Hello,

We sell small unmanned aircraft from a catalogue to university labs, survey firms and film crews. They keep asking for a camera-piloted quadcopter that takes instruments or supplies a long way out. Please design one on 15-inch propellers. We expect to sell 1,200 a year, without batteries or handset.

It must lift 7.5 kg, slung underneath on the user's own straps, besides its two batteries. These are eight-cell lithium packs, 29.6 V nominal, up to 1.5 kg each, with XT60 connectors. Both are always fitted. Their shapes differ, so users hold them with 20 mm straps, pulled to about 100 N. Fully loaded, it must hover without a time limit other than the batteries, and give 1.8 times its weight in thrust for a few seconds.

Without batteries it should weigh no more than 2.7 kg. With the propellers and the video aerial off it goes into our transport case, 600 x 600 x 100 mm inside. The turning blades must stay within a 1 m square landing mat.

Our handsets work at 915 MHz and our goggles take 5.8 GHz analogue video. Both links should hold to 10 km in line of sight. We stock a 19 mm wide camera with M2 side threads, and a 3 W transmitter, 54 x 28 x 13 mm, with M2 threads on a 20 mm square. Some customers fit other transmitters, with M2 on 25.5 mm or M3 on 30.5 mm squares. The pilot must be able to set the camera anywhere from level to 35 degrees up.

It flies in dry weather up to 40 °C. A broken arm with its motor must be changed in the field with hand tools and no soldering.

Our shop machines, turns, bends and welds metal and prints plastics. Regular suppliers do castings, mouldings, composites, heat treatment, coatings and circuit boards.

Regards,
Product manager

The designer's answer:

**What each rotor has to lift**

I allow 2.4 kg for the craft. With 3 kg of packs and 7.5 kg of load it takes off at 12.9 kg, so each rotor hovers at 12.9 x 9.81 / 4 = 31.6 N. The burst asks for 57 N, and I size each rotor for 65 N.

A 389 mm disc has 0.119 m². Its ideal hover power is 31.6^1.5 / √(2 x 1.2 x 0.119) = 332 W. At 55% overall efficiency four rotors take 2.4 kW, or 82 A at 29.6 V. One XT60 is good for 60 A, so the two packs feed in parallel through a plug each, 120 A together.

**Blades, packs and case fix the plan**

With a plus layout the front rotor stands in the camera's picture. An X leaves it open for about 20 degrees to each side of straight ahead; beyond that a wide lens sees the blades. At a 600 mm motor diagonal the blades would sweep 6 mm over the nose corners of a body 56 mm wide there, at the height where packs lie. At 660 mm they pass 20 mm outside it. Hubs are then 467 mm apart, tips clear each other by 78 mm, and the rotors cover 856 mm square. The bare frame measures about 526 mm square, so it fits the case without hinges in the arms. Standing on its bolt heads, the craft is 75.5 mm high at the shaft tips. The case leaves only 24 mm for landing legs, too little for most loads, so it has none.

**Hollow aluminium, because solid fails the mass**

For the arms I compare round tubes with flat bars. A tube is lighter by itself, but needs a clamp at the body and another at the motor, eight a craft. A flat arm, 10 mm thick, is gripped directly between two 3 mm plates and carries the motor on its own pad.

Carbon laminate is the obvious material. Arms and plates at these outlines hold about 480 cm³, which is 770 g in solid laminate. Solid aluminium would weigh 1.33 kg and take the craft to about 2.9 kg. With the arms and the two long plates pocketed from below to 1 mm skins, aluminium comes to about 775 g, level with laminate. It also carries heat, which the electronics need. I choose 7075-T6 for the arms and 6061-T6 for the plates. All are routed from plate or sheet and need no tooling. Pocket corners have 2.2 mm radius to suit a 4 mm cutter.

At 65 N an arm sees 65 x (330 - 88) = 15.7 N m at the body's edge. It is solid there. Further out a triangular truss takes over, its walls thinning from about 4 to 1.3 mm. If the bolts' friction slips, the root works as a lever between the body's edge and the stack screw at 22 mm. The outer root pocket then sees 15.7 x 43 / 66 = 10.2 N m on a section modulus of 90 mm³: 113 MPa, against a yield near 500. Notches raise that locally, so the arm needs a fatigue test.

The top plate has strap slots at the middle, both edges, nose and tail, so packs of different shapes can be held. The weakest place is a nose rail, 3.5 x 3 mm at its slanting end, beside a 67.5 mm slot. A 100 N pull a third of the way along gives 100 x 67.5 x 4 / 27 / 5.3 = 189 MPa, against 275. The slung load goes on the clamp plate's side rails, 6.5 mm wide. They pull straight on the bolt heads. With the whole load on one 83 mm rail at full thrust, it sees 151 x 83 x 4 / 27 / 9.75 = 190 MPa, against 275.

**A motor sized to hold the hover all day**

The propeller turns directly on an outrunner with a 42 x 14 mm stator, 400 rpm/V and 0.024 N m/A. I expect 1.5 N m at 65 N, so hover needs 0.73 N m and 30 A. The motor is rated at 1.1 N m and 47 A, with 65 A at peak. At the plugs' 120 A, lasting thrust is about 41 N a rotor and needs 0.95 N m. A 35 mm stator of the same length would be rated at about 1.1 x (35/42)² = 0.76 N m, which is too little for that.

I buy wound stators, magnets and 696 bearings, and have the base, bell cap, flux ring and shaft turned. Thrust pulls the shaft up. A screw and washer at its foot pass it to the lower bearing, and a step in the base takes it from there. In hover the bearing's equivalent load is about 31.6 x 2.3 = 73 N. With a dynamic rating of at least 1 kN, that gives some 6,000 hours at 6,600 rpm.

Torque does not rely on friction under the propeller nut. Twelve ribs under the hub sit in grooves on the bell. Each carries 1.5 / (12 x 0.0056) = 22 N. Their 45 degree flanks lift the hub with up to 1.5 / 0.0056 = 268 N, which the lock nut holds. The hub cannot slip round under the nut, so all four shafts can have right-hand threads. Diagonal rotors turn alike, which leaves the torque difference between the pairs for yaw.

The propellers are the only pieces that repay moulds: 2,400 of each hand a year, with a twisted blade that would take long to machine. They are glass-filled nylon, with the bore reamed after moulding.

**Electronics in a bay without wind**

Twelve 25 mm standoffs make the bay. The speed controller and flight controller are stacked on grommets on a 30.5 mm square. With the nuts the stack is 22.7 mm high, and the screw tips end 1 mm below the top plate.

The wash does not reach the boards. I estimate a loss of 24 W in loaded hover. A thermal pad and a 1.5 mm aluminium spreader lead it into the main plate and out along the arms. At about 1.25 K/W in all, the board rises 30 K. At 120 A the loss is about 40 W and the rise 50 K.

The transmitter sits in the tail on its 20 mm pattern, with the two other patterns drilled round it. The video aerial leans back 30 degrees, so it stands upright when the craft cruises 30 degrees nose down. The camera hangs between two cheeks, whose arc slots stop it at 0 and 40 degrees.

Motor leads run along the top of each arm under two ties, to a three-pole plug outside the body. Battery leads loop from the tail plugs to a tie on each side rail, then to the speed controller.

**Putting it together, and changing an arm**

Bolts stand in the clamp plate, the arms drop over them, and the main plate with its clinched nuts closes the sandwich. Standoffs, motors, transmitter, boards, camera and aerial holder follow. The top plate goes on next, with its plugs already soldered. Only then are the battery leads tied, the battery plugs capped, and the video aerial and propellers fitted.

An arm's root is forked round its stack screw. To change one, I part the motor plug, take out two arm bolts and one standoff bolt from below, ease the stack screw and slide the arm out. The boards stay in.

**Against the brief**

- 7.5 kg load and unlimited hover: to be tested. On paper it takes 82 A of 120 A and 0.73 of 1.1 N m.
- 1.8 times weight: 4 x 65 / 126.5 = 2.05 by calculation, for 5 s at a time. To be tested on a thrust stand. It draws about 82 x 2.05^1.5 = 241 A, twice what the plugs are good for, so their heating in 5 s must be worked out first.
- 2.7 kg: met. The pieces come to about 2.25 to 2.3 kg and the leads add 0.1 kg.
- Case: met, 526 x 526 x 75.5 mm. Landing mat: met, 856 mm.
- 15-inch propellers: met as a class. They measure 389 mm over the tips, 8 mm above nominal.
- Straps at 100 N: met, 189 MPa in the weakest rail.
- Camera tilt: met, 0 to 40 degrees, set with a key.
- Packs: their sizes must be asked of the buyer. Side by side on the 125 mm deck, they clear the blades by 8 mm if 250 mm long.
- Stocked units and the other transmitter patterns: met. The camera needs 0.5 mm spacers at its screws to fill the 20 mm between the cheeks.
- 10 km links: to be tested. At 5.8 GHz, 3 W arrives at 34.8 - 127.7 = -93 dBm before aerial gain, so the goggles need a directional aerial. At 915 MHz the path loses 111.7 dB; the handset's power and the receiver's sensitivity have still to be set against it.
- 40 °C: to be tested. The controller should reach about 70 °C in loaded hover. The transmitter's rise, with up to 9 x 2 - 3 = 15 W to shed in still air, is yet to be calculated.
- Arm change: met, with a 2.5 mm key on four screws and no soldering.
- 1,200 a year: not costed. Routing and turning suit it, and only the propellers need moulds.

Some weak spots stay open. The arm's first bending mode is estimated at 31 Hz, so the rotors pass through it as they run up; a vibration test must show whether the arm needs stiffening. The main supply has no fuse, so the switches described below must also break a short. The motors are open to grit, and need screens unless the buyer confirms that it always lands on the mat. The top plate lifts away only once both battery plugs are unscrewed from it, because their leads are soldered to the speed controller.

**Live battery pins, and no legs to land on**

Once one pack is in, the other plug's pins are live, at up to 33.6 V and only 0.8 mm below the rim. A strap buckle or a key could short them. So each plug has a printed cap that grips its pins and stays on until its own pack is plugged in. After a flight the first plug to be freed is live again until the other pack is out too, so the manual tells the user to put its cap back at once.

Protection against uneven packs: missed. A full pack drives a heavy current into a flat one, and the caps don't prevent that. Before release each plus lead needs an electronic switch that lets no current back to its plug, and the flight controller must read both packs and refuse to arm on one alone or on an uneven pair, where the hover would overload the fuller pack's plug. Still to be worked out are the switches' cooling at 60 A each, where the current goes that slowing motors send back, and the wires that read each pack. The model has neither the switches nor those wires.

There are no legs, and a craft set down on its load can tip with its blades turning. The manual therefore calls for load straps at least 1.5 m long, so that the pilot sets the load down first and lands beside it. The blades reach 0.53 m from the middle. With 0.3 m to spare, and 0.6 m to go up and half across a load 0.4 m high and wide, that takes 1.43 m. Before release a trial must show that the straps' slack stays out of the blades.

design.py (build123d, millimetres) builds the pieces and their assembly, and ends with product, the parts list, where each made piece names the folder of its shop programs. Its other words: bodies: what moves as one, the first standing still; joins: how the copies of a body hold; joints: a tree, each at 0 in the pose drawn; holds_by: the pair that keeps a setting, or hand, or load; flexible: thin and springy; stops: copies that meet at the end of a range; cables: drawn only; order: each copy with the way it comes from, and how far; show: about six seconds of the product at work; yearly: how many are made in a year; spec: the ratings, loads, sizes and flows of such a product; drives: what moves each axis; tools: tool points with their payload; balances: it walks, flies, swims or balances. Part 1 of 2:

FILE: design.py
"""15-inch long-range FPV quadcopter with 4214 motors, as sold: without battery. +x is forward, +y is left."""

import math

from build123d import *


# ---------------------------------------------------------------- frame
PLATE_ALLOY, ARM_ALLOY = "aluminium 6061-T6", "aluminium 7075-T6"
PLATE_T, ARM_T, BAY = 3, 10, 25
CLAMP_Z = 3  # the craft stands on the heads of its arm bolts
ARM_Z = CLAMP_Z + PLATE_T
MAIN_Z = ARM_Z + ARM_T
BAY_Z = MAIN_Z + PLATE_T
TOP_Z = BAY_Z + BAY
DECK_Z = TOP_Z + PLATE_T
M2_CLEAR, M2_5_CLEAR, M3_CLEAR, M4_CLEAR = 2.2, 2.7, 3.2, 4.3
LEAD_IN = 0.3  # at the mouth of each bolt hole
CORNER_R = 1.2  # inside corners that the router leaves

DECK_X, DECK_Y, WAIST_X = 68, 62.5, 79
RAIL_Y, NOSE_Y, TAIL_Y = 39, 26.7, 29
NOSE_RAIL_X, TAIL_RAIL_X = 132.5, -127.5
NOSE_POST, TAIL_POST, INNER_POST, OUTER_POST = (170.5, 24), (-167, 18.7), (66, 23.8), (62, 56.5)
NOSE_EAR_R, NOSE_NOTCH_X, MAIN_NOSE_X = 4, 167.3, 172.3
TAIL_NOTCH_X, TOP_TAIL_X, MAIN_TAIL_X, TAIL_CORNER_X = -163, -172, -176, -164
SLOT_PITCH, EDGE_SLOT_Y, EDGE_SLOT, MID_SLOT = 40.5, 57, (29, 4.8), (30, 5.6)
STRAP_Y, STRAP_W, STRAP_X, STRAP_ENDS = 30, 5, 69, (136.5, -131)
SIDE_WINDOW = [(19.3, 25.5), (25, 33.7), (22, 36.8), (12.5, 36.8), (11, 35.4)]
VENT = [(66.2, 2.4), (77, 7.2), (75.5, 18.3), (66.2, 9.2)]
GPS_X, GPS_HOLE_Y, GPS_SLOT = 125.7, 8.2, (10, 4)
LEAD_SLOT_X, LEAD_SLOT = 137.8, (11, 3.2)
NOSE_HOLE, NOSE_HOLE_D = (129.7, 18.7), 4.6
LOWER_WINDOW_Y, LOWER_WINDOW_X = (36, 56), (19, 39)
NOSE_WINDOW = [(84, 20), (118, 20)]
CENTRE_HOLE_D, CLAMP_WAIST = 12, (18.5, 4)
CLAMP_WINDOW = [(0, 14.5, 8), *((x, LOWER_WINDOW_Y[1]) for x in (41.5, -41.5))]
# Pockets under the plates' left halves, from x to x and from y to y; each edge keeps a rim, and each screw, arm and cheek its land
TOP_POCKETS = [(-161, -155.5, -26, 26), (-142, -79.5, 1, 27), (-62, -29, 4.8, 27.5), (-66, -29, 29.5, 52.5), (-27, 27, 4.8, 23.5), (-27, 27, 38.8, 52.5),
               (29, 62, 4.8, 27.5), (29, 66, 29.5, 52.5), (79.5, 122, 1, 27), (134, 165.5, 14.5, 24.7), (141.5, 165.5, -7.5, 7.5)]
MAIN_POCKETS = [(-174, -163, -14, 14), (-161, -131, 1, 27), (-129, -94, -7, 7), (-119, -105, 9, 17), (-129, -94, 19, 28), (-92, -71, 1, 28),
                (71, 82, 1, 28), (84, 118, 22, 28), (120, 142, 1, 26), (144, 170, -7.5, 7.5), (144, 165.5, 14.5, 24.7)]
# Pockets of the main plate between the arms, by their corners: one at each side, and two in each quarter
SIDE_WEDGE = [(-21, 34), (0, 13), (21, 34)]
QUARTER_WEDGES = [[(14, 1), (69, 1), (69, 19), (32, 19)], [(34, 21), (61.5, 21), (61.5, 28.5), (68, 28.5), (68, 55)]]
POCKET_FLOOR, POCKET_R = 1, 2.2  # in plates and arms

ARM_R = 330
ARM_W, ROOT_W, ROOT_END, ROOT_TIP = 18, 20, 95, 6
PAD_R, PAD_FLARE, GUARD_L, GUARD_W = 19, 44, 38, 9
ARM_BOLT_R, ROOT_BUTT, ROOT_SLOT = (45, 68), 0.3, 4.2
# The arm is solid where it bends most; further out, a truss bears the rotor's twist, and its walls thin from node to node
TRUSS_R, TRUSS_PITCH, TRUSS_RIB = 120, 20, 1.2
TRUSS_WALLS = [4.4, 3.8, 3.2, 2.7, 2.2, 1.8, 1.5, 1.3, 1.3, 1.3]
# Pockets in the root, where the two plates take over the bending; the bolts stand in walls between them
ROOT_POCKETS = [(10, 23, 3.5, 8.6), (25.5, 41.7, -8.6, 8.6), (48.3, 64.7, -8, 8)]
STACK = 30.5  # M3 flight stack pattern
STACK_R = STACK / math.sqrt(2)
MOTOR_PCD, SHAFT_CLEAR_D = 30, 10  # four M4 on a 30 mm circle
# Four pockets under the motor leave a boss at each screw, tied to the rim and to a ring round the shaft; from the motor's axis
BOSS_W = 8
BOSS_IN, BOSS_OUT = (MOTOR_PCD / math.sqrt(8) + way * BOSS_W / 2 for way in (-1, 1))
FLARE_POCKET = [(-29.4, 10.5), (-BOSS_OUT, 16), (-BOSS_OUT, BOSS_IN), (-BOSS_IN, BOSS_IN)]
GUARD_POCKET = [(BOSS_IN, BOSS_IN), (BOSS_OUT, BOSS_IN), (BOSS_OUT, 13.7), (36.4, 3.6)]
PAD_POCKET = (-BOSS_IN, BOSS_IN, BOSS_IN, 17.7)
POST_R = (OUTER_POST[0] + OUTER_POST[1]) / math.sqrt(2)
POST_OFF = (OUTER_POST[0] - OUTER_POST[1]) / math.sqrt(2)
POST_D, POST_THREAD = 5, 10.5
PRESS_NUT_HOLE, PRESS_NUT_H = 4.2, 1.5  # self-clinching nut M3; its hole keeps a sharp edge

# Each corner: name, bearing of its arm, spin (+1 anticlockwise from above), angle of a blade, teeth of the seat from that blade to a spoke
CORNERS = [("front right", -45, 1, 57, 4), ("front left", 45, -1, -31, 5), ("rear left", 135, 1, -47, 7), ("rear right", -135, -1, 49, 8)]

# ---------------------------------------------------------------- motor 4214, heights from the top of the arm
BELL_D, RING_BORE, RING_Z = 50, 45.8, (8.5, 27)  # the ring's wall carries the magnets' flux at under 1.7 T
STATOR_D, STATOR_BORE, YOKE_D, STATOR_Z = 42, 18, 23.4, (11, 25)
SLOTS, TOOTH_W, SHOE_T, SLOT_GAP = 12, 3.6, 1.2, 2
COIL_R, COIL_W, END_TURN = (12.2, 19.2), (6.2, 9.4), 2.8
POLES, MAGNET_W, MAGNET_PLAY, AIR_GAP = 14, 8, 0.2, 0.4
BEARING_BORE, BEARING_D, BEARING_W = 6, 15, 5  # 696
BEARING_Z, STEP_BORE = (2, 21), 13
BASE_D, BASE_T, BASE_HUB_D, LOBE_W, NOTCH_R, SHOULDER_D = 39, 6, 24, 9, 4, 21
BASE_H = BEARING_Z[1] + BEARING_W
GLUE = 0.04
CAP_RIM_Z, CAP_CROWN_Z, CAP_FLOOR_Z, SEAT_Z = 30, 33.5, 28.5, 36
CAP_BORE, SEAT_D, SPIGOT_BORE, RIB_H = 7, 15, 43, 1.2
SEAT_TEETH, TOOTH_DEPTH = 12, 0.6  # face serration of 90 degrees, which drives the propeller
SPOKES, SPOKE_W, WINDOW_R, WINDOW_FILLET, FORK_R, FORK_D = 5, 4.6, (9.3, 21.2), 2, 9.8, 3.6
PRESS, RING_PRESS, BEARING_PRESS = 0.03, 0.08, 0.01  # interference of the shaft, the flux ring and the bearings
COLLAR_D, FLANGE_D, FLANGE_Z, SHANK_D, THREAD_Z, SHAFT_TOP = 8.5, 10, BASE_H + 0.8, 5.98, 48.5, 59.5
SHIM, END_FLOAT = (6.1, 8.5, 0.3), 0.1  # the shim is chosen on fitting, so that the screw cannot pinch the bearings
SHAFT_FOOT = BEARING_Z[0] - SHIM[2] - END_FLOAT
TIP_HOLE, RETAINER_DEPTH, RETAINER_WASHER = (2.5, 5), 9, (3.2, 8.8, 0.8)

# ---------------------------------------------------------------- propeller 15 x 7, three blades
BLADES, HUB_D, HUB_H, HUB_PARTING = 3, 23.5, 15, 8
PROP_BORE = 6  # reamed H7, on the shaft's ground shank
HUB_CORE_R, HUB_CORE_W, HUB_CORE_ARC, HUB_CORE_DEPTH = 8.8, 2.2, 26, 12  # pockets outside the bell's seat
PROP_DRAFT, TRAILING_LAND, CHORD_PIVOT = 1, 0.6, 0.45
# radius, leading edge, trailing edge, blade angle, thickness; from 87 outward the angles are those of a 7-inch pitch
BLADE = [(7, 7.5, -7.5, 23, 4.8), (23, 10.5, -9.4, 26.5, 4.8), (39, 14.3, -12.3, 25.2, 4.7), (55, 16.8, -14.4, 22.8, 4.5), (71, 18, -15.2, 20.4, 4.3),
         (87, 18.3, -14.9, 18, 4), (103, 17.7, -13.6, 15.4, 3.7), (119, 16.5, -12.2, 13.4, 3.3), (135, 14.7, -10.6, 11.8, 2.9),
         (151, 12.7, -9.2, 10.6, 2.5), (167, 10.4, -7.9, 9.6, 2.1), (183, 8, -6.8, 8.8, 1.7), (199, 5.6, -5.9, 8.1, 1.3)]
PROP_R, TIP_ROUND = 389 / 2, 7
# along the chord, share of the thickness above it and below it
AEROFOIL = [(0.02, 0.24, 0.15), (0.08, 0.48, 0.22), (0.18, 0.68, 0.22), (0.33, 0.79, 0.19), (0.5, 0.75, 0.17), (0.7, 0.54, 0.13), (0.87, 0.27, 0.07)]
PROP_Z = SEAT_Z
PROP_NUT_H = 7.5

# ---------------------------------------------------------------- camera
CAMERA_X, CAMERA_Z, CAMERA_TILT = 163.5, BAY_Z + BAY / 2, 40
CAMERA_W, CAMERA_BACK, CAMERA_FRONT, LENS_D, LENS_X = 19, 7, 4, 14, 13
CAMERA_GAP, CHEEK_T = 20, 2
CAMERA_WASHER = (2.2, 5, 0.5)  # DIN 137 M2
LOCK_R, LOCK_ANGLE = 6.4, 225
TAB_X, TAB_L, TAB_PLAY, RELIEF_R = 158, 13, (0.15, 0.2), 0.8
CHEEK_PINCH = 0.08  # the cheeks' shoulders stand taller than the standoffs, so that the plates clamp them
CHEEK_X = (144, 169.5)

# ---------------------------------------------------------------- boards and electrics
BOARD_T, GROMMET_HOLE, GROMMET_D, GROMMET_FLANGE, SPACER_H = 1.6, 4, 6, 2.5, 4
STACK_SCREW_L = 40
GROMMET_H = BOARD_T + 2 * GROMMET_FLANGE
ESC_SIZE, FC_SIZE, BOARD_R = (66, 61), 40.6, 3
ESC_GROMMET_Z = BAY_Z + PRESS_NUT_H
FC_GROMMET_Z = ESC_GROMMET_Z + GROMMET_H + SPACER_H
ESC_Z, FC_Z = ESC_GROMMET_Z + GROMMET_FLANGE, FC_GROMMET_Z + GROMMET_FLANGE
SPREADER_SIZE, SPREADER_T, SPREADER_HOLE = (54, 60), 1.5, 6.5
SPREADER_BACK, SPREADER_R = 0.5 - ESC_SIZE[0] / 2, 7  # it reaches under the battery pads and the shunts; its corners clear the arm bolts' nuts
PHASE_PITCH, PHASE_PAD_Y = 7.5, 28.1
SUPPLY_PAD_X, PLUS_PAD_Y, MINUS_PAD_Y, CAP_PAD = -28.8, 5.8, 26.2, (-22, 2.5)  # on each side, the shunts lie between plus and minus
TAIL_SOCKET_Y, SOCKET_H = 4.6, 1.5  # JST SH, 1 mm pitch
PACK_V, MOTOR_A = 29.6, 47
HARNESS = ["VBAT", "VBAT", "GND", "GND", "CURR", "M1", "M2", "M3", "M4"]
CAP_D, CAP_L, CAP_X = 16, 31.5, -38
CAP_ARCH = 6  # the capacitor's sleeved leads arch so high over the board, clear of the plus leads' solder joints
VTX_X, VTX_SIZE, VTX_HOLES, VTX_FOOT = -112, (54, 28, 13), 20, 3
VTX_OTHER_HOLES = 25.5
RX_AT, RX_SIZE = (-155, -9), (12, 12, 3)
XT60_X, XT60_Y, XT60_L, XT60_W, XT60_PINS, XT60_SCREWS = -148.6, 14.9, 15.5, 8.1, 7.2, 20.6  # XT60E1-M panel plug, M2.5 nuts
XT60_PLAY, XT60_PROUD, XT60_DEPTH, XT60_CUP, XT60_CUP_D, CSK_D = 0.2, 0.8, 5.5, 5.5, 4.2, 4
CUP_LEAD_ANGLES, CUP_SLEEVE_L = (25, 55), 5  # of the plus and the minus lead, from +x
PIN_CAP_RIM, PIN_CAP_T, PIN_CAP_D, PIN_CAP_L, PIN_CAP_GRIP = 1, 1.5, 5.5, 6, 0.1
PLUG_AT, PLUG_SKEW = (93, 4.5), 8  # MR60 pair, turned a little to lead its tails round the standoff
PLUG_W, PLUG_H, PLUG_PINS, PLUG_PIN_D = 21.4, 8.4, 6, 3.5
COVER_W, COVER_H, COVER_L, SOCKET_L, SHELL_L, PLUG_SPIGOT = 22.4, 9.6, 9.5, 3.5, 12, 4
COVER_BEVEL, SHELL_RIM = 2.2, 2
PLUG_L = 2 * COVER_L + SOCKET_L + SHELL_L
PHASE_D, SUPPLY_D, SIGNAL_D = 3.4, 4.4, 0.9
PHASE_GAP = 3.5
TIE_R, TIE_W, TIE_T = (162, 246), 2.5, 1
SLEEVE_R, SLEEVE_L, SLEEVE_WALL = 293, 17, 0.5
LEAD_TIE_X, LEAD_TIE_Y = -101, (STRAP_Y + STRAP_W + RAIL_Y) / 2

# ---------------------------------------------------------------- antennas
SEAT_AT, SEAT_LEAN = (-186, 0, 38), 30
HOLDER_W, HOLDER_X, HOLDER_FOOT_X = 33, (-197, -180), -193.8
TUBE_HOLE_D, TUBE_HOLE_Y, SLIT_W = 5, 12.8, 0.8
TUBE_BOSS_D, TUBE_BOSS_L, BRIDGE_R = 9.5, 9, 1.2
HOLDER_SLEEVE_D, HOLDER_GRIP, WING_H, WING_T = 8.6, 0.1, 18.5, 3.4
DIPOLE_X, DIPOLE_Z, DIPOLE_L, DIPOLE_BODY = -189, 23.5, 146, (5, 44)
DIPOLE_GRIP, LIP_GAP, LIP_L = 0.1, 4.4, 5
SMA_D, SMA_PITCH, SMA_FLANGE, SMA_HOLES, SMA_H, SMA_TAIL = 6.35, 0.706, (16, 5.7, 1.6), 12.2, 9.5, (4.2, 7)  # SMA, 1/4-36
SMA_NUT_Z, SMA_NUT_H = 4, 8.5
# The stem is bent by hand; its line is given from the top of the nut, along the socket's axis
STEM = [(0, 0, 0), (0, -0.8, 22), (-0.5, -6.5, 52), (-2, -16, 85), (-5, -26, 116)]
STEM_D, BOOTS, RADOME = 4.6, [(7, 11), (6, 18)], (15.5, 20)

UP = (Align.CENTER, Align.CENTER, Align.MIN)
DOWN = (Align.CENTER, Align.CENTER, Align.MAX)


def polar(r, degrees):
    return r * math.cos(math.radians(degrees)), r * math.sin(math.radians(degrees))


def both_sides(x, y):
    return [(x, -y), (x, y)]


def four(x, y):
    return both_sides(x, y) + both_sides(-x, y)


def rounded(corners, radius=0):
    """A closed outline through corners (x, y) or (x, y, radius)."""
    area = sum(a[0] * b[1] - a[1] * b[0] for a, b in zip(corners, corners[1:] + corners[:1]))
    corners = corners if area > 0 else corners[::-1]
    with BuildSketch() as sketch:
        with BuildLine():
            FilletPolyline(*[c[:2] for c in corners], radius=[(*c, radius)[2] for c in corners], close=True)
        make_face()
    return sketch.sketch


def flipped(corners, sx=1, sy=1):
    return [(sx * c[0], sy * c[1], *c[2:]) for c in corners]


def symmetric(half):
    """The whole of an outline whose left half is given."""
    return half + flipped(half, sy=-1)[::-1]


def turned(points):
    """The half section (radius, z) of a round piece, ready to revolve."""
    with BuildSketch(Plane.XZ) as section:
        Polygon(*points, align=None)
    return section.sketch


POSTS_ON_MAIN = both_sides(*NOSE_POST) + both_sides(*TAIL_POST) + four(*INNER_POST)
POSTS = POSTS_ON_MAIN + four(*OUTER_POST)
ARM_BOLTS = [polar(r, corner[1]) for corner in CORNERS for r in ARM_BOLT_R]
STACK_BOLTS = four(STACK / 2, STACK / 2)
VTX_BOLTS = [(VTX_X + x, y) for x, y in four(VTX_HOLES / 2, VTX_HOLES / 2)]
XT60_BOLTS = [(XT60_X, side * XT60_Y + end * XT60_SCREWS / 2) for side in (-1, 1) for end in (-1, 1)]
CHEEK_Y = (CAMERA_GAP + CHEEK_T) / 2
NOSE_SIDE = [(NOSE_POST[0], NOSE_Y), (NOSE_RAIL_X + RAIL_Y - NOSE_Y, NOSE_Y, 2.5), (NOSE_RAIL_X, RAIL_Y, 2.5)]
TAIL_SIDE = [(TAIL_RAIL_X, RAIL_Y, 2.5), (TAIL_RAIL_X - RAIL_Y + TAIL_Y, TAIL_Y, 2.5), (TAIL_CORNER_X, TAIL_Y, 4)]


# ================================================================ frame
def strap_slot(end, side):
    way = math.copysign(1, end)
    far = STRAP_Y + STRAP_W
    return rounded(flipped([(way * STRAP_X, STRAP_Y), (end, STRAP_Y), (end - way * STRAP_W, far), (way * (STRAP_X + STRAP_W), far)], sy=side), CORNER_R)


def lower_window(side):
    (x0, x1), (y0, y1) = LOWER_WINDOW_X, LOWER_WINDOW_Y
    return rounded(flipped([(x0, y0), (x1, y1), (-x1, y1), (-x0, y0)], sy=side), 2.5)


def tab_slot():
    """Square ends stop a cheek's tab; the cutter runs out sideways at the corners."""
    length, width = TAB_L + TAB_PLAY[0], CHEEK_T + TAB_PLAY[1]
    with BuildSketch() as slot:
        Rectangle(length, width)
        with GridLocations(length - 2 * RELIEF_R, 0, 2, 1):
            SlotCenterToCenter(width, 2 * RELIEF_R, rotation=90)
    return slot.sketch


def box_pockets(boxes):
    with BuildSketch() as pockets:
        for x0, x1, y0, y1 in boxes:
            with Locations(both_sides((x0 + x1) / 2, (y0 + y1) / 2)):
                RectangleRounded(x1 - x0, y1 - y0, POCKET_R)
    return pockets.sketch


def main_pockets():
    with BuildSketch() as pockets:
        add(box_pockets(MAIN_POCKETS))
        for side in (-1, 1):
            add(rounded(flipped(SIDE_WEDGE, sy=side), POCKET_R))
            for way in (-1, 1):
                for wedge in QUARTER_WEDGES:
                    add(rounded(flipped(wedge, way, side), POCKET_R))
    return pockets.sketch


def from_below(points):
    return [Location((*p, 0), (180, 0, 0)) for p in points]


def xt60_outline(grow=0):
    """XT60 shell: square at plus, bevelled at minus, which points to +y."""
    x, y, bevel = XT60_W / 2 + grow, XT60_L / 2 + grow, 2.7 + 0.6 * grow
    blend = 2.8 + grow
    return rounded([(x, -y), (x, y - bevel, blend), (x - bevel, y, blend), (bevel - x, y, blend), (-x, y - bevel, blend), (-x, -y)], 1.1 + grow)


def make_top_plate():
    middle = [(WAIST_X, RAIL_Y, 30), (DECK_X, DECK_Y, 6)]
    tail = [(TOP_TAIL_X, 22.5, 4), (TOP_TAIL_X, 15.5, 4), (TAIL_NOTCH_X, 11.5, 6)]
    with BuildPart() as plate:
        with BuildSketch() as face:
            add(rounded(symmetric(NOSE_SIDE + middle + flipped(middle, sx=-1)[::-1] + TAIL_SIDE + tail)))
            with Locations(both_sides(*NOSE_POST)):
                Circle(NOSE_EAR_R)
            notch_r = 45
            with Locations((NOSE_NOTCH_X + notch_r, 0)):
                Circle(notch_r, mode=Mode.SUBTRACT)
            fillet([v for v in face.vertices() if NOSE_POST[0] - 4 < v.X < NOSE_POST[0] - 1 and abs(v.Y) > 26], 2.5)
            fillet([v for v in face.vertices() if NOSE_POST[0] - 0.1 < v.X < NOSE_POST[0] + 0.1 and abs(v.Y) < 21], 2.5)
            # Battery strap slots
            with GridLocations(SLOT_PITCH, 2 * EDGE_SLOT_Y, 3, 2):
                SlotOverall(*EDGE_SLOT, mode=Mode.SUBTRACT)
            with GridLocations(SLOT_PITCH, 0, 3, 1):
                SlotOverall(*MID_SLOT, mode=Mode.SUBTRACT)
            for side in (-1, 1):
                for end in STRAP_ENDS:
                    add(strap_slot(end, side), mode=Mode.SUBTRACT)
                # Windows over the motor pads, vents, and the battery plugs
                add(rounded(flipped(SIDE_WINDOW + flipped(SIDE_WINDOW, sx=-1)[::-1], sy=side), CORNER_R), mode=Mode.SUBTRACT)
                for way in (-1, 1):
                    add(rounded(flipped(VENT, way, side), CORNER_R), mode=Mode.SUBTRACT)
                with Locations(Location((XT60_X, side * XT60_Y), 90 - 90 * side)):
                    add(xt60_outline(XT60_PLAY), mode=Mode.SUBTRACT)
            with Locations(both_sides(TAB_X, CHEEK_Y)):
                add(tab_slot(), mode=Mode.SUBTRACT)
            # Fixings and lead slots for accessories on the nose
            with Locations((GPS_X, 0)):
                SlotOverall(*GPS_SLOT, rotation=90, mode=Mode.SUBTRACT)
            with Locations((LEAD_SLOT_X, 0)):
                SlotOverall(*LEAD_SLOT, rotation=90, mode=Mode.SUBTRACT)
        extrude(amount=PLATE_T)
        extrude(box_pockets(TOP_POCKETS), amount=PLATE_T - POCKET_FLOOR, mode=Mode.SUBTRACT)
        with Locations((0, 0, PLATE_T)):
            with Locations(POSTS):
                CounterSinkHole(M3_CLEAR / 2, M3_CLEAR / 2 + LEAD_IN, counter_sink_angle=90)
            with Locations(VTX_BOLTS + both_sides(GPS_X, GPS_HOLE_Y)):
                Hole(M2_CLEAR / 2)
            with Locations(both_sides(*NOSE_HOLE)):
                Hole(NOSE_HOLE_D / 2)
            with Locations(XT60_BOLTS):
                CounterSinkHole(M2_5_CLEAR / 2, CSK_D / 2, counter_sink_angle=90)
    return plate.part


def make_main_plate():
    middle = [(DECK_X + 2, RAIL_Y, 2.5), (DECK_X + 5, 51, 14), (DECK_X, DECK_Y, 6)]
    nose = [(MAIN_NOSE_X, NOSE_POST[1])]
    with BuildPart() as plate:
        with BuildSketch() as face:
            add(rounded(symmetric(nose + NOSE_SIDE + middle + flipped(middle, sx=-1)[::-1] + TAIL_SIDE + [(MAIN_TAIL_X, 21, 4)])))
            with Locations(both_sides(*NOSE_POST)):
                Circle(NOSE_EAR_R)
            fillet([v for v in face.vertices() if NOSE_POST[0] - 4 < v.X < NOSE_POST[0] - 1 and abs(v.Y) > 26], 2.5)
            fillet([v for v in face.vertices() if abs(v.X - MAIN_NOSE_X) < 0.01], 2.5)
            for side in (-1, 1):
                add(lower_window(side), mode=Mode.SUBTRACT)
                for end in STRAP_ENDS:
                    add(strap_slot(end, side), mode=Mode.SUBTRACT)
            add(rounded(symmetric(NOSE_WINDOW), 3), mode=Mode.SUBTRACT)
            Circle(CENTRE_HOLE_D / 2, mode=Mode.SUBTRACT)
            with Locations(both_sides(TAB_X, CHEEK_Y)):
                add(tab_slot(), mode=Mode.SUBTRACT)
        extrude(amount=PLATE_T)
        extrude(main_pockets(), amount=PLATE_T - POCKET_FLOOR, mode=Mode.SUBTRACT)
        with Locations(from_below(POSTS)):
            CounterSinkHole(M3_CLEAR / 2, M3_CLEAR / 2 + LEAD_IN, counter_sink_angle=90)
        with Locations(ARM_BOLTS + STACK_BOLTS):
            Hole(PRESS_NUT_HOLE / 2)
        # Transmitter patterns: M2 on 20 and 25.5, M3 on 30.5
        with Locations(from_below(VTX_BOLTS)):
            CounterSinkHole(M2_CLEAR / 2, M2_CLEAR / 2 + LEAD_IN, counter_sink_angle=90)
        with Locations((VTX_X, 0)):
            with Locations(four(VTX_OTHER_HOLES / 2, VTX_OTHER_HOLES / 2)):
                Hole(M2_CLEAR / 2)
            with Locations(STACK_BOLTS):
                Hole(M3_CLEAR / 2)
    return plate.part


def make_clamp_plate():
    """A cross under the four arms, with a rail along each side."""
    end = [(*CLAMP_WAIST, 8), (DECK_X + 3, 50, 8), (DECK_X, DECK_Y, 6)]
    with BuildPart() as plate:
        with BuildSketch():
            add(rounded(symmetric(end + flipped(end, sx=-1)[::-1])))
            for side in (-1, 1):
                add(rounded(flipped(CLAMP_WINDOW, sy=side), 2.5), mode=Mode.SUBTRACT)
            Circle(CENTRE_HOLE_D / 2, mode=Mode.SUBTRACT)
        extrude(amount=PLATE_T)
        with Locations(from_below(ARM_BOLTS + STACK_BOLTS + four(*OUTER_POST))):
            CounterSinkHole(M3_CLEAR / 2, M3_CLEAR / 2 + LEAD_IN, counter_sink_angle=90)
    return plate.part


def truss_bay(nodes):
    with BuildSketch() as bay:
        add(rounded(nodes))
        offset(amount=-TRUSS_RIB / 2)
        fillet(bay.vertices(), POCKET_R)
    return bay.sketch


def arm_pockets():
    nodes = [(TRUSS_R + k * TRUSS_PITCH, (-1) ** k * (ARM_W / 2 - wall + TRUSS_RIB / 2)) for k, wall in enumerate(TRUSS_WALLS)]
    nodes += flipped(nodes[-1:], sy=-1)  # a cross rib ends the truss
    with BuildSketch() as pockets:
        add(box_pockets(ROOT_POCKETS))
        for k in range(len(nodes) - 2):
            add(truss_bay(nodes[k:k + 3]))
        with Locations((ARM_R, 0)):
            add(rounded(symmetric(FLARE_POCKET), POCKET_R))
            add(box_pockets([PAD_POCKET]))
            add(rounded(symmetric(GUARD_POCKET), POCKET_R))
    return pockets.sketch


def make_arm():
    """Lies along +x from the centre of the craft; the same arm serves each corner, with a hole on either side for the standoff's bolt."""
    butt = ROOT_BUTT  # the four mitred roots stop just short of each other
    half = [(ARM_R + GUARD_L, GUARD_W / 2, 4), (ARM_R + 5, PAD_R + 0.8, 18), (ARM_R - 11, PAD_R, 18), (ARM_R - PAD_FLARE + 6, ARM_W / 2, 60),
            (ROOT_END + 15, ARM_W / 2, 60), (ROOT_END, ROOT_W / 2, 60), (ROOT_W / 2 + butt, ROOT_W / 2, 2), (ROOT_TIP + butt, ROOT_TIP, 1)]
    with BuildPart() as arm:
        with BuildSketch():
            add(rounded(symmetric(half)))
            with Locations((ARM_R, 0)):
                Circle(SHAFT_CLEAR_D / 2, mode=Mode.SUBTRACT)
            # The root is forked round the stack screw, so that the arm slides out with the boards left in
            SlotCenterToCenter(2 * STACK_R, ROOT_SLOT, mode=Mode.SUBTRACT)
        extrude(amount=ARM_T)
        extrude(arm_pockets(), amount=ARM_T - POCKET_FLOOR, mode=Mode.SUBTRACT)
        with Locations(from_below([(r, 0) for r in ARM_BOLT_R] + both_sides(POST_R, POST_OFF))):
            CounterSinkHole(M3_CLEAR / 2, M3_CLEAR / 2 + LEAD_IN, counter_sink_angle=90)
        with Locations(from_below([(ARM_R, 0)])):
            with PolarLocations(MOTOR_PCD / 2, 4, 45):
                CounterSinkHole(M4_CLEAR / 2, M4_CLEAR / 2 + LEAD_IN, counter_sink_angle=90)
    return arm.part


def make_camera_cheek():
    """Drawn flat about the camera's pivot: x forward, y up."""
    back, front = (x - CAMERA_X for x in CHEEK_X)
    t0, t1 = (TAB_X - CAMERA_X + way * TAB_L / 2 for way in (-1, 1))
    edge, tip, lead, relief = (BAY + CHEEK_PINCH) / 2, BAY / 2 + PLATE_T, 0.5, 0.7 * RELIEF_R
    tab = [(t1, edge), (t1, tip - lead), (t1 - lead, tip), (t0 + lead, tip), (t0, tip - lead), (t0, edge)]
    half = [(front - 1, 5, 4), (front - 2.2, edge, 0.5), *tab, (back, edge, 1), (back + 5, 4, 5)]
    with BuildPart() as cheek:
        with BuildSketch():
            add(rounded(symmetric(half)))
            # Reliefs let the shoulders sit down on the plates
            with Locations(both_sides(t0 - relief, edge + relief) + both_sides(t1 + relief, edge + relief)):
                Circle(RELIEF_R, mode=Mode.SUBTRACT)
            SlotArc(Edge.make_circle(LOCK_R, start_angle=LOCK_ANGLE, end_angle=LOCK_ANGLE + CAMERA_TILT), M2_CLEAR, mode=Mode.SUBTRACT)
        extrude(amount=CHEEK_T)
        Hole(M2_CLEAR / 2)
    return cheek.part


def make_standoff():
    with BuildPart() as post:
        Cylinder(POST_D / 2, BAY, align=UP)
        chamfer(post.edges().filter_by(GeomType.CIRCLE), 0.2)
        Hole(2.5 / 2)
        with Locations((0, 0, 0), (0, 0, BAY - POST_THREAD)):
            Cylinder(3 / 2, POST_THREAD, align=UP, mode=Mode.SUBTRACT)
    return post.part


# ================================================================ motor
def make_motor_base():
    seat, step, tube, lead = (BEARING_D - BEARING_PRESS) / 2, STEP_BORE / 2, (STATOR_BORE - GLUE) / 2, 0.3
    floor, ledge = BEARING_Z[0] + BEARING_W, BEARING_Z[1]
    with BuildPart() as base:
        revolve(turned([(seat + lead, 0), (BASE_D / 2, 0), (BASE_D / 2, BASE_T), (SHOULDER_D / 2, BASE_T), (SHOULDER_D / 2, STATOR_Z[0]),
                        (tube, STATOR_Z[0]), (tube, BASE_H - lead), (tube - lead, BASE_H), (seat + lead, BASE_H), (seat, BASE_H - lead),
                        (seat, ledge), (step, ledge), (step, floor), (seat, floor), (seat, lead)]), Axis.Z)
        extrude(base_notches(), amount=BASE_T, mode=Mode.SUBTRACT)
        with PolarLocations(MOTOR_PCD / 2, 4, 45):
            Hole(4 / 2)
    return base.part


def base_notches():
    """Four notches leave a cross of lobes; the leads come out through one."""
    inner, outer, off = BASE_HUB_D / 2, BASE_D / 2 + 3, LOBE_W / math.sqrt(2)
    with BuildSketch() as notches:
        with PolarLocations(0, 4):
            add(rounded(symmetric([(outer, outer - off), (inner, inner - off, NOTCH_R)])))
    return notches.sketch


def make_stator_core():
    with BuildPart() as core:
        with BuildSketch(Plane.XY.offset(STATOR_Z[0])):
            Circle(STATOR_D / 2)
            Circle(STATOR_D / 2 - SHOE_T, mode=Mode.SUBTRACT)
            with PolarLocations(STATOR_D / 2, SLOTS, 180 / SLOTS):
                Rectangle(4 * SHOE_T, SLOT_GAP, mode=Mode.SUBTRACT)
            Circle(YOKE_D / 2)
            with PolarLocations((STATOR_D + YOKE_D) / 4 - 0.5, SLOTS):
                Rectangle((STATOR_D - YOKE_D) / 2, TOOTH_W)
            Circle(STATOR_BORE / 2, mode=Mode.SUBTRACT)
        extrude(amount=STATOR_Z[1] - STATOR_Z[0])
    return core.part


def make_winding():
    stack, middle = STATOR_Z[1] - STATOR_Z[0], sum(STATOR_Z) / 2
    with BuildPart() as coil:
        for r, w, turn in zip(COIL_R, COIL_W, (END_TURN - 1, END_TURN)):
            with BuildSketch(Plane.YZ.offset(r)):
                with Locations((0, middle)):
                    RectangleRounded(w, stack + 2 * turn, turn + 0.6)
        loft()
        with Locations((COIL_R[0], 0, middle)):
            Box(STATOR_D, TOOTH_W, stack, mode=Mode.SUBTRACT)
    with BuildPart() as winding:
        with PolarLocations(0, SLOTS):
            add(coil.part)
        # Links from coil to coil, and the sleeved joints of the three leads
        low = STATOR_Z[0] - END_TURN
        revolve(turned([(15, low - 0.6), (17.5, low - 0.6), (17.5, low + 1.2), (15, low + 1.2)]), Axis.Z)
        with Locations((-16.5, 0, 0.5)):
            Box(4, 3 * PHASE_GAP, low - 0.5, align=UP)
    return winding.part


def make_bell_cap():
    spigot, low, lead = (RING_BORE + RING_PRESS) / 2, STATOR_Z[1] - RIB_H, 0.3
    with BuildPart() as cap:
        revolve(turned([(CAP_BORE / 2 + lead, CAP_FLOOR_Z), (SPIGOT_BORE / 2, CAP_FLOOR_Z), (SPIGOT_BORE / 2, low), (spigot - lead, low), (spigot, low + lead),
                        (spigot, RING_Z[1]), (BELL_D / 2, RING_Z[1]), (BELL_D / 2, CAP_RIM_Z - 1.2), (BELL_D / 2 - 1.2, CAP_RIM_Z), (WINDOW_R[1] + 1, CAP_RIM_Z),
                        (SEAT_D / 2, CAP_CROWN_Z), (SEAT_D / 2, SEAT_Z), (CAP_BORE / 2, SEAT_Z), (CAP_BORE / 2, CAP_FLOOR_Z + lead)]), Axis.Z)
        # Ribs between these notches space the magnets
        with Locations((0, 0, low)):
            with PolarLocations(spigot, POLES):
                Box(6, MAGNET_W + MAGNET_PLAY, RIB_H, align=UP, mode=Mode.SUBTRACT)
        with BuildSketch(Plane.XY.offset(CAP_FLOOR_Z)):
            with PolarLocations(0, SPOKES, 180 / SPOKES):
                add(bell_window())
            with PolarLocations(FORK_R, SPOKES):
                Circle(FORK_D / 2)
        extrude(amount=SEAT_Z - CAP_FLOOR_Z, mode=Mode.SUBTRACT)
        with Locations((0, 0, SEAT_Z)):
            add(serration(CAP_BORE / 2 - 0.5, SEAT_D / 2 + 0.5, TOOTH_DEPTH), mode=Mode.SUBTRACT)
    return cap.part


def serration(inner, outer, height):
    """Radial vees that hang from z = 0: the grooves of the bell's seat, and, less high, the ribs under the propeller's hub."""
    flat = TOOTH_DEPTH - height
    with BuildPart() as tooth:
        with BuildSketch(Plane.YZ.offset(inner)):
            Polygon(*dict.fromkeys([(-TOOTH_DEPTH, 0), (-flat, -height), (flat, -height), (TOOTH_DEPTH, 0)]), align=None)
        extrude(amount=outer - inner)
    with BuildPart() as teeth:
        with PolarLocations(0, SEAT_TEETH):
            add(tooth.part)
    return teeth.part


def bell_window():
    """One window of the bell, about +x; the spokes fork toward the hub."""
    spoke = Plane.XY.rotated((0, 0, 180 / SPOKES))
    knee, end = (tuple(spoke.from_local_coords((r, -SPOKE_W / 2)))[:2] for r in (14.4, 30))
    with BuildSketch() as window:
        add(rounded(symmetric([end, knee, (WINDOW_R[0], 1.8)])))
        Circle(WINDOW_R[1], mode=Mode.INTERSECT)
        fillet(window.vertices(), WINDOW_FILLET)
    return window.sketch


def make_flux_ring():
    with BuildPart() as ring:
        with Locations((0, 0, RING_Z[0])):
            Cylinder(BELL_D / 2, RING_Z[1] - RING_Z[0], align=UP)
        Hole(RING_BORE / 2)
        chamfer(ring.edges().filter_by(GeomType.CIRCLE), 0.3)
    return ring.part


def make_magnet():
    with BuildPart() as magnet:
        with BuildSketch(Plane.XY.offset(STATOR_Z[0])):
            Circle((RING_BORE - GLUE) / 2)
            Circle(STATOR_D / 2 + AIR_GAP, mode=Mode.SUBTRACT)
            Rectangle(BELL_D, MAGNET_W, align=(Align.MIN, Align.CENTER), mode=Mode.INTERSECT)
        extrude(amount=STATOR_Z[1] - STATOR_Z[0])
    return magnet.part


def shaft_outline():
    """(radius, z) from the lower end: journal, collar for the bearing, flange for the cap, press seat, propeller shank, M6 thread."""
    journal, seat, low, end = BEARING_BORE / 2, (CAP_BORE + PRESS) / 2, SHAFT_FOOT, SEAT_Z - 0.4
    return [(journal - 0.3, low), (journal, low + 0.3), (journal, BASE_H), (COLLAR_D / 2, BASE_H), (COLLAR_D / 2, FLANGE_Z),
            (FLANGE_D / 2, FLANGE_Z), (FLANGE_D / 2, CAP_FLOOR_Z), (seat, CAP_FLOOR_Z),
            (seat, end - 0.8), (seat - 0.4, end), (SHANK_D / 2, end), (SHANK_D / 2, THREAD_Z - 0.5), (3, THREAD_Z), (3, SHAFT_TOP - 0.7), (2.3, SHAFT_TOP)]


def make_motor_shaft():
    with BuildPart() as shaft:
        revolve(turned([(0, SHAFT_FOOT), *shaft_outline(), (0, SHAFT_TOP)]), Axis.Z)
        with Locations((0, 0, SHAFT_TOP)):
            Cylinder(TIP_HOLE[0] / 2, TIP_HOLE[1], align=DOWN, mode=Mode.SUBTRACT)
        with Locations((0, 0, SHAFT_FOOT)):
            Cylinder(3 / 2, RETAINER_DEPTH, align=UP, mode=Mode.SUBTRACT)
            Cylinder(2.5 / 2, RETAINER_DEPTH + 1.5, align=UP, mode=Mode.SUBTRACT)
    return shaft.part


def make_inner_ring():
    # Balls, cage and shields are drawn as part of the two rings
    return tube(BEARING_BORE, 8.9, BEARING_W)


def make_outer_ring():
    with BuildPart() as ring:
        Cylinder(BEARING_D / 2, BEARING_W, align=UP)
        chamfer(ring.edges().filter_by(GeomType.CIRCLE), 0.3)
        Hole(9.4 / 2)
    return ring.part


# ================================================================ propellers
def chord_point(row, u):
    """(y, z) on the chord of a blade section, u = 0 at the leading edge and 1 at the trailing edge."""
    _, lead, trail, angle, _ = row
    return lead + u * (trail - lead), HUB_PARTING + (CHORD_PIVOT - u) * (lead - trail) * math.tan(math.radians(angle))


def blade_section(row, spin):
    r, thick = row[0], row[4]

    def point(u, rise):
        y, z = chord_point(row, u)
        return Vector(r, spin * y, z + rise)

    land = TRAILING_LAND / 2
    upper = [point(u, up * (thick - TRAILING_LAND) + land * min(1, 3 * math.sqrt(u))) for u, up, _ in AEROFOIL]
    lower = [point(u, -down * (thick - TRAILING_LAND) - land * min(1, 3 * math.sqrt(u))) for u, _, down in AEROFOIL]
    points = [point(1, land), *upper[::-1], point(0, 0), *lower, point(1, -land)]
    steps = [math.sqrt(u) for u, _, _ in AEROFOIL] + [1]
    skin = Edge.make_spline(points, parameters=[-s for s in steps[::-1]] + [0] + steps)
    return Face(Wire([skin, Edge.make_line(points[-1], points[0])]))

def propeller(spin):
    hub, slope = HUB_D / 2, math.tan(math.radians(PROP_DRAFT))
    with BuildPart() as blade:
        loft([blade_section(row, spin) for row in BLADE])
        # The tip is rounded back toward the leading edge
        tip = [(PROP_R - 3, -10), (PROP_R, -5, 2), (PROP_R - 0.6, 5.3, TIP_ROUND), (PROP_R - 15, 11.5), (PROP_R + 10, 11.5), (PROP_R + 10, -10)]
        extrude(rounded(flipped(tip, sy=spin)), amount=HUB_H, dir=(0, 0, 1), mode=Mode.SUBTRACT)
    with BuildPart() as prop:
        revolve(turned([(0, 0), (hub - HUB_PARTING * slope, 0), (hub, HUB_PARTING), (hub - (HUB_H - HUB_PARTING) * slope, HUB_H), (0, HUB_H)]), Axis.Z)
        chamfer(prop.edges().filter_by(GeomType.CIRCLE).sort_by(Axis.Z)[-1], 0.5)
        with PolarLocations(0, BLADES):
            add(blade.part)
        with Locations(from_below([(0, 0)])):
            CounterSinkHole(PROP_BORE / 2, PROP_BORE / 2 + LEAD_IN, counter_sink_angle=90)
        # A web runs from the boss to each blade, and one between the blades
        with BuildSketch():
            for k in range(2 * BLADES):
                middle = (k + 0.5) * 180 / BLADES
                SlotArc(Edge.make_circle(HUB_CORE_R, start_angle=middle - HUB_CORE_ARC / 2, end_angle=middle + HUB_CORE_ARC / 2), HUB_CORE_W)
        extrude(amount=HUB_CORE_DEPTH, dir=(0, 0, 1), taper=PROP_DRAFT, mode=Mode.SUBTRACT)
        add(serration(CAP_BORE / 2 + 0.3, SEAT_D / 2 - 0.1, TOOTH_DEPTH - 0.15))
    return prop.part


def make_propeller_ccw():
    return propeller(1)


def make_propeller_cw():
    return propeller(-1)


# ================================================================ boards
def stack_board(length, width):
    with BuildPart() as board:
        with BuildSketch():
            RectangleRounded(length, width, BOARD_R)
        extrude(amount=BOARD_T)
        with Locations(STACK_BOLTS):
            Hole(GROMMET_HOLE / 2)
    return board.part


def make_speed_controller():
    return stack_board(*ESC_SIZE)


def make_flight_controller():
    return stack_board(FC_SIZE, FC_SIZE)


def stack_sheet(thickness):
    with BuildPart() as sheet:
        with BuildSketch():
            with Locations((SPREADER_BACK + SPREADER_SIZE[0] / 2, 0)):
                RectangleRounded(*SPREADER_SIZE, SPREADER_R)
        extrude(amount=thickness)
        with Locations(STACK_BOLTS):
            Hole(SPREADER_HOLE / 2)
    return sheet.part


def make_heat_spreader():
    """Lies round the stack's four nuts, and leads the speed controller's heat into the main plate and the arms"""
    return stack_sheet(SPREADER_T)


def make_thermal_pad():
    """Fills the gap under the speed controller; the low-side MOSFETs, the lower shunts and the leads' clipped ends sink 1 mm into it"""
    return stack_sheet(ESC_Z - BAY_Z - SPREADER_T)


def make_grommet():
    with BuildPart() as grommet:
        Cylinder(GROMMET_D / 2, GROMMET_H, align=UP)
        chamfer(grommet.edges().filter_by(GeomType.CIRCLE), 0.5)
        with BuildSketch(Plane.XY.offset(GROMMET_FLANGE)):
            Circle(GROMMET_D)
            Circle(GROMMET_HOLE / 2, mode=Mode.SUBTRACT)
        extrude(amount=BOARD_T, mode=Mode.SUBTRACT)
        Hole(3.05 / 2)
    return grommet.part


def make_capacitor():
    with BuildPart() as can:
        Cylinder(CAP_D / 2, CAP_L, align=UP)
        fillet(can.edges().filter_by(GeomType.CIRCLE), 1)
        with Locations((0, 0, 3)):
            Torus(CAP_D / 2 + 0.5, 1, mode=Mode.SUBTRACT)
    return can.part


def make_video_transmitter():
    length, width, height = VTX_SIZE
    with BuildPart() as unit:
        with BuildSketch(Plane.XY.offset(VTX_FOOT)):
            RectangleRounded(length, width, 2)
        extrude(amount=height - VTX_FOOT)
        with Locations((0, 0, height)):
            with GridLocations(0, 3.2, 1, 8):
                Box(length, 1.8, 3.5, align=DOWN, mode=Mode.SUBTRACT)
        with Locations(four(VTX_HOLES / 2, VTX_HOLES / 2)):
            Cylinder(2.2, VTX_FOOT, align=UP)
            Cylinder(2 / 2, 6, align=UP, mode=Mode.SUBTRACT)
        # MMCX socket at the back, six-pin socket at the front
        with Locations((-length / 2, 5, 6)):
            Cylinder(1.8, 3, rotation=(0, -90, 0), align=UP)
        with Locations((length / 2, TAIL_SOCKET_Y, 6)):
            Box(3, 8, 3)
    return unit.part


def make_receiver():
    length, width, height = RX_SIZE
    with BuildPart() as unit:
        Box(length, width, height - 1.2, align=UP)
        with Locations((1.5, 0, 0)):
            Box(6, 8, height, align=UP)
        with Locations((-4, 0, 0)):
            Cylinder(1, height, align=UP)
    return unit.part


def make_camera():
    """About its pivot, looking along +x."""
    with BuildPart() as camera:
        with BuildSketch(Plane.YZ.offset(-CAMERA_BACK)):
            RectangleRounded(CAMERA_W, CAMERA_W, 2)
        extrude(amount=CAMERA_BACK + CAMERA_FRONT)
        chamfer(camera.faces().sort_by(Axis.X)[-1].edges(), 1.2)
        # Its brass inserts, and the spacers that fill the 20 mm gap, are drawn as bosses of the case
        with BuildSketch(Plane.XZ):
            with Locations(CAMERA_SCREWS):
                Circle(2.2)
        extrude(amount=CAMERA_GAP / 2, both=True)
        for side in (-1, 1):
            with BuildSketch(Plane.XZ.offset(side * CAMERA_GAP / 2)):
                with Locations(CAMERA_SCREWS):
                    Circle(2 / 2)
            extrude(amount=-side * 4, mode=Mode.SUBTRACT)
        # M12 lens with its lock ring
        with BuildSketch():
            Polygon((CAMERA_FRONT, 0), (CAMERA_FRONT, LENS_D / 2), (CAMERA_FRONT + 2, LENS_D / 2), (CAMERA_FRONT + 2, 6), (LENS_X - 4.5, 6), (LENS_X - 4, LENS_D / 2),
                    (LENS_X - 0.6, LENS_D / 2), (LENS_X, LENS_D / 2 - 0.6), (LENS_X, 5), (LENS_X - 1.5, 4.5), (LENS_X - 1.5, 0), align=None)
        revolve(axis=Axis.X)
    return camera.part


CAMERA_SCREWS = [(0, 0), polar(LOCK_R, LOCK_ANGLE)]


def make_lens():
    with BuildPart() as lens:
        with BuildSketch():
            with BuildLine():
                Polyline((LENS_X - 0.1, 0), (LENS_X - 1.5, 0), (LENS_X - 1.5, 4.5))
                RadiusArc((LENS_X - 1.5, 4.5), (LENS_X - 0.1, 0), 8)
            make_face()
        revolve(axis=Axis.X)
    return lens.part


# ================================================================ plugs and ties
def make_battery_plug():
    """XT60 panel plug; z = 0 is the underside of the top plate."""
    with BuildPart() as plug:
        with BuildSketch(Plane.XY.offset(-XT60_DEPTH)):
            add(xt60_outline())
        extrude(amount=XT60_DEPTH + PLATE_T + XT60_PROUD)
        with BuildSketch():
            SlotCenterToCenter(XT60_SCREWS, XT60_W - 1, rotation=90)
        extrude(amount=-4)
        with BuildSketch(Plane.XY.offset(PLATE_T + XT60_PROUD)):
            add(xt60_outline(-0.8))
        extrude(amount=-7.5, mode=Mode.SUBTRACT)
        # Key ribs on the long walls
        with Locations((0, 0, PLATE_T + XT60_PROUD - 0.5)):
            with GridLocations(XT60_W - 1.6, 0, 2, 1):
                Box(1.2, 1.2, 7, align=DOWN)
        with Locations(both_sides(0, XT60_SCREWS / 2)):
            Hole(2.5 / 2)
        with Locations(both_sides(0, XT60_PINS / 2)):
            Hole(3.5 / 2)
    return plug.part


def make_battery_pin():
    low, top = -XT60_DEPTH, PLATE_T
    with BuildPart() as pin:
        revolve(turned([(0, low - XT60_CUP), (XT60_CUP_D / 2, low - XT60_CUP), (XT60_CUP_D / 2, low), (1.75, low), (1.75, top - 0.5), (1.3, top), (0.8, top), (0.8, top - 4), (0, top - 4)]), Axis.Z)
    return pin.part


def make_pin_cap():
    """Covers a battery plug until its pack goes on; z = 0 is the rim of the plug. Two slit sleeves spring on to the pins"""
    with BuildPart() as cover:
        with BuildSketch():
            add(xt60_outline(PIN_CAP_RIM))
        extrude(amount=PIN_CAP_T)
        with Locations(both_sides(0, XT60_PINS / 2)):
            Cylinder(PIN_CAP_D / 2, PIN_CAP_L, align=DOWN)
            Cylinder((3.5 - PIN_CAP_GRIP) / 2, PIN_CAP_L, align=DOWN, mode=Mode.SUBTRACT)
            Box(PIN_CAP_D + 1, SLIT_W, PIN_CAP_L, align=DOWN, mode=Mode.SUBTRACT)
    return cover.part


def make_cup_sleeve():
    """Shrunk over a solder cup and the lead that leaves it along +x; z = 0 is the middle of the cup"""
    with BuildPart() as sleeve:
        with Locations((0, 0, XT60_CUP / 2)):
            Cylinder(XT60_CUP_D / 2 + SLEEVE_WALL + 0.2, XT60_CUP + SLEEVE_WALL, align=DOWN)
        fillet(sleeve.edges().sort_by(Axis.Z)[0], SLEEVE_WALL)
        Cylinder(SUPPLY_D / 2 + SLEEVE_WALL, CUP_SLEEVE_L, rotation=(0, 90, 0), align=UP)
        Cylinder(SUPPLY_D / 2, CUP_SLEEVE_L, rotation=(0, 90, 0), align=UP, mode=Mode.SUBTRACT)
        Cylinder(XT60_CUP_D / 2, XT60_CUP, mode=Mode.SUBTRACT)
    return sleeve.part


def plug_block(start, length, width, height):
    """A length of the MR60's flat section, along +x."""
    with BuildPart() as block:
        with BuildSketch(Plane.YZ.offset(start)):
            RectangleRounded(width, height, height / 3)
        extrude(amount=length)
    return block.part


def plug_bores(d):
    with BuildPart() as bores:
        with GridLocations(0, PLUG_PINS, 1, 3):
            Cylinder(d / 2, 2 * PLUG_L, rotation=(0, 90, 0))
    return bores.part


def make_plug_cover():
    with BuildPart() as cover:
        with BuildSketch(Plane.YZ) as section:
            Rectangle(COVER_W, COVER_H)
            chamfer(section.vertices(), COVER_BEVEL)
            fillet(section.vertices(), 1.5)
        extrude(amount=COVER_L)
        chamfer(cover.faces().sort_by(Axis.X)[0].edges(), 0.9)
        with Locations([(x, 0, side * COVER_H / 2) for x in (2.6, 4.6, 6.6) for side in (-1, 1)]):
            Box(0.8, COVER_W - 8, 0.8, mode=Mode.SUBTRACT)
        add(plug_block(COVER_L - PLUG_SPIGOT, PLUG_SPIGOT, PLUG_W - 2, PLUG_H - 2), mode=Mode.SUBTRACT)
        add(plug_bores(PHASE_D + 0.6), mode=Mode.SUBTRACT)
    return cover.part


def make_plug_socket():
    with BuildPart() as socket:
        add(plug_block(COVER_L - PLUG_SPIGOT, PLUG_SPIGOT + SOCKET_L + 7, PLUG_W - 2, PLUG_H - 2))
        add(plug_block(COVER_L, SOCKET_L, PLUG_W + 0.6, PLUG_H + 0.6))
        chamfer(socket.edges().filter_by_position(Axis.X, COVER_L + SOCKET_L, COVER_L + SOCKET_L).filter_by(lambda e: abs(e.center().Y) > PLUG_W / 2 - 1 or abs(e.center().Z) > PLUG_H / 2 - 0.7), 0.5)
        add(plug_bores(PLUG_PIN_D), mode=Mode.SUBTRACT)
    return socket.part


def make_plug_shell():
    with BuildPart() as shell:
        add(plug_block(COVER_L + SOCKET_L, SHELL_L, PLUG_W, PLUG_H))
        add(plug_block(PLUG_L - COVER_L - SHELL_RIM, SHELL_RIM, PLUG_W + 0.6, PLUG_H + 0.6))
        add(plug_block(PLUG_L - COVER_L, PLUG_SPIGOT, PLUG_W - 2, PLUG_H - 2))
        add(plug_block(COVER_L + SOCKET_L, 7, PLUG_W - 2, PLUG_H - 2), mode=Mode.SUBTRACT)
        add(plug_bores(PLUG_PIN_D), mode=Mode.SUBTRACT)
    return shell.part


def make_plug_contact():
    """Pin and socket of one pole, mated"""
    with BuildPart() as contact:
        with Locations((PLUG_L / 2, 0, 0)):
            Cylinder(PLUG_PIN_D / 2, PLUG_L - 6, rotation=(0, 90, 0))
    return contact.part


def make_lead_sleeve():
    with BuildPart() as sleeve:
        with BuildSketch(Plane.YZ):
            SlotCenterToCenter(2 * PHASE_GAP, PHASE_D + 0.2 + 2 * SLEEVE_WALL)
            SlotCenterToCenter(2 * PHASE_GAP, PHASE_D + 0.2, mode=Mode.SUBTRACT)
        extrude(amount=SLEEVE_L)
    return sleeve.part


def make_arm_tie():
    """Round the arm and its three leads; z = 0 is the top of the arm."""
    w, bundle, top = ARM_W / 2, PHASE_GAP + PHASE_D / 2, PHASE_D + 0.2
    with BuildPart() as tie:
        with BuildSketch(Plane.YZ):
            add(rounded([(w + TIE_T, -ARM_T - TIE_T), (w + TIE_T, 0.4), (bundle + 0.5, top + TIE_T), (-bundle - 0.5, top + TIE_T), (-w - TIE_T, 0.4), (-w - TIE_T, -ARM_T - TIE_T)], 1))
            add(rounded([(w, -ARM_T), (w, 0), (bundle, top), (-bundle, top), (-w, 0), (-w, -ARM_T)]), mode=Mode.SUBTRACT)
        extrude(amount=TIE_W / 2, both=True)
        with Locations((0, w + 2, -1.5)):
            Box(4.2, 3.6, 4.2)
    return tie.part


def make_lead_tie():
    """Round a rail of the main plate and the two battery leads on it; z = 0 is the top of the rail."""
    rail, lead, top = RAIL_Y - LEAD_TIE_Y, SUPPLY_D / 2 + 0.1, 2 * SUPPLY_D + 0.3
    inside = [(rail, -PLATE_T), (rail, 0), (lead, lead), (lead, top, lead - 0.1)]
    outside = [(rail + TIE_T, -PLATE_T - TIE_T, TIE_T), (rail + TIE_T, 0), (lead + TIE_T, lead), (lead + TIE_T, top + TIE_T, lead + TIE_T - 0.1)]
    with BuildPart() as tie:
        with BuildSketch(Plane.YZ):
            add(rounded(outside + flipped(outside, sx=-1)[::-1]))
            add(rounded(inside + flipped(inside, sx=-1)[::-1]), mode=Mode.SUBTRACT)
        extrude(amount=TIE_W / 2, both=True)
        with Locations((0, lead + 2.1, lead + 1)):
            Box(4.2, 3.6, 4.2)
    return tie.part


# ================================================================ antennas
SEAT = Plane(SEAT_AT, x_dir=(math.cos(math.radians(SEAT_LEAN)), 0, math.sin(math.radians(SEAT_LEAN))), z_dir=(-math.sin(math.radians(SEAT_LEAN)), 0, math.cos(math.radians(SEAT_LEAN))))


def make_antenna_holder():
    back, front = HOLDER_X
    post_x, post_y = TAIL_POST
    slope = lambda x: SEAT_AT[2] + (x - SEAT_AT[0]) * math.tan(math.radians(SEAT_LEAN))
    bore, body, foot = (POST_D - HOLDER_GRIP) / 2, DIPOLE_BODY[0] / 2, BAY_Z - DIPOLE_Z
    with BuildPart() as holder:
        with BuildSketch(Plane.XZ):
            add(rounded([(front, BAY_Z), (front, slope(front), BRIDGE_R), (back, slope(back), 0.8), (HOLDER_FOOT_X, 26, 2), (HOLDER_FOOT_X, BAY_Z)]))
        extrude(amount=HOLDER_W / 2, both=True)
        with BuildSketch(SEAT):
            with Locations(both_sides(0, TUBE_HOLE_Y)):
                Circle(TUBE_BOSS_D / 2)
        extrude(amount=-TUBE_BOSS_L)
        # An arch ends in two sleeves that fill the bay round the tail standoffs
        with BuildSketch(Plane.XY.offset(BAY_Z)):
            add(rounded(symmetric([(post_x, post_y + WING_T), (front - 5, HOLDER_W / 2 + WING_T - 1.4, 1)])))
            with Locations((post_x, 0)):
                Ellipse(post_x - front + 0.5, post_y - WING_T, mode=Mode.SUBTRACT)
        extrude(amount=WING_H)
        # The sleeves are slit, and spring on to the standoffs
        with Locations([(*p, BAY_Z) for p in both_sides(*TAIL_POST)]):
            Cylinder(HOLDER_SLEEVE_D / 2, BAY, align=UP)
            Hole(bore)
            Cone(bore + 0.5, bore, 1, align=UP, mode=Mode.SUBTRACT)
            Box(HOLDER_SLEEVE_D, SLIT_W, BAY, align=(Align.MIN, Align.CENTER, Align.MIN), mode=Mode.SUBTRACT)
        # Seat of the SMA socket, and two holes for antenna tubes
        with BuildSketch(SEAT):
            Circle(SMA_TAIL[0] / 2 + 0.2)
            Rectangle(10, SLIT_W, align=(Align.MIN, Align.CENTER))
        extrude(amount=-20, mode=Mode.SUBTRACT)
        with BuildSketch(SEAT):
            with Locations(both_sides(0, TUBE_HOLE_Y)):
                Circle(TUBE_HOLE_D / 2)
        extrude(amount=-BAY, mode=Mode.SUBTRACT)
        with BuildSketch(SEAT):
            with Locations(both_sides(0, SMA_HOLES / 2)):
                Circle(1.7 / 2)
        extrude(amount=-6, mode=Mode.SUBTRACT)
        # The dipole snaps in from below, past a lead-in; only the two ends of its groove have lips
        for play, gap, width in ((-DIPOLE_GRIP, LIP_GAP, 2 * post_y), (0.2, 2 * body + 0.2, HOLDER_W - 2 * LIP_L)):
            with BuildSketch(Plane.XZ):
                with Locations((DIPOLE_X, DIPOLE_Z)):
                    Circle(body + play / 2)
                    add(rounded([(gap / 2, 0), (gap / 2, -2.2), (3, foot), (-3, foot), (-gap / 2, -2.2), (-gap / 2, 0)]))
            extrude(amount=width / 2, both=True, mode=Mode.SUBTRACT)
        with Locations((DIPOLE_X, 0, BAY_Z)):
            Box(post_x - DIPOLE_X, 4, 2 - foot, align=(Align.MIN, Align.CENTER, Align.MIN), mode=Mode.SUBTRACT)
    return holder.part


def make_dipole():
    d, length = DIPOLE_BODY
    with BuildPart() as dipole:
        with BuildSketch():
            add(rounded(symmetric([(0, length / 2), (d / 2 - 0.7, length / 2), (d / 2, HOLDER_W / 2 + 0.5)])))
        revolve(axis=Axis.Y)
        Cylinder(0.9, DIPOLE_L - 4, rotation=(90, 0, 0))
        with Locations(both_sides(0, DIPOLE_L / 2 - 8)):
            Cylinder(1.6, 16, rotation=(90, 0, 0))
        fillet(dipole.edges().filter_by(GeomType.CIRCLE).filter_by(lambda e: abs(e.radius - 1.6) < 0.01), 0.6)
        Cylinder(1.7, 7, rotation=(0, 90, 0), align=UP)
    return dipole.part
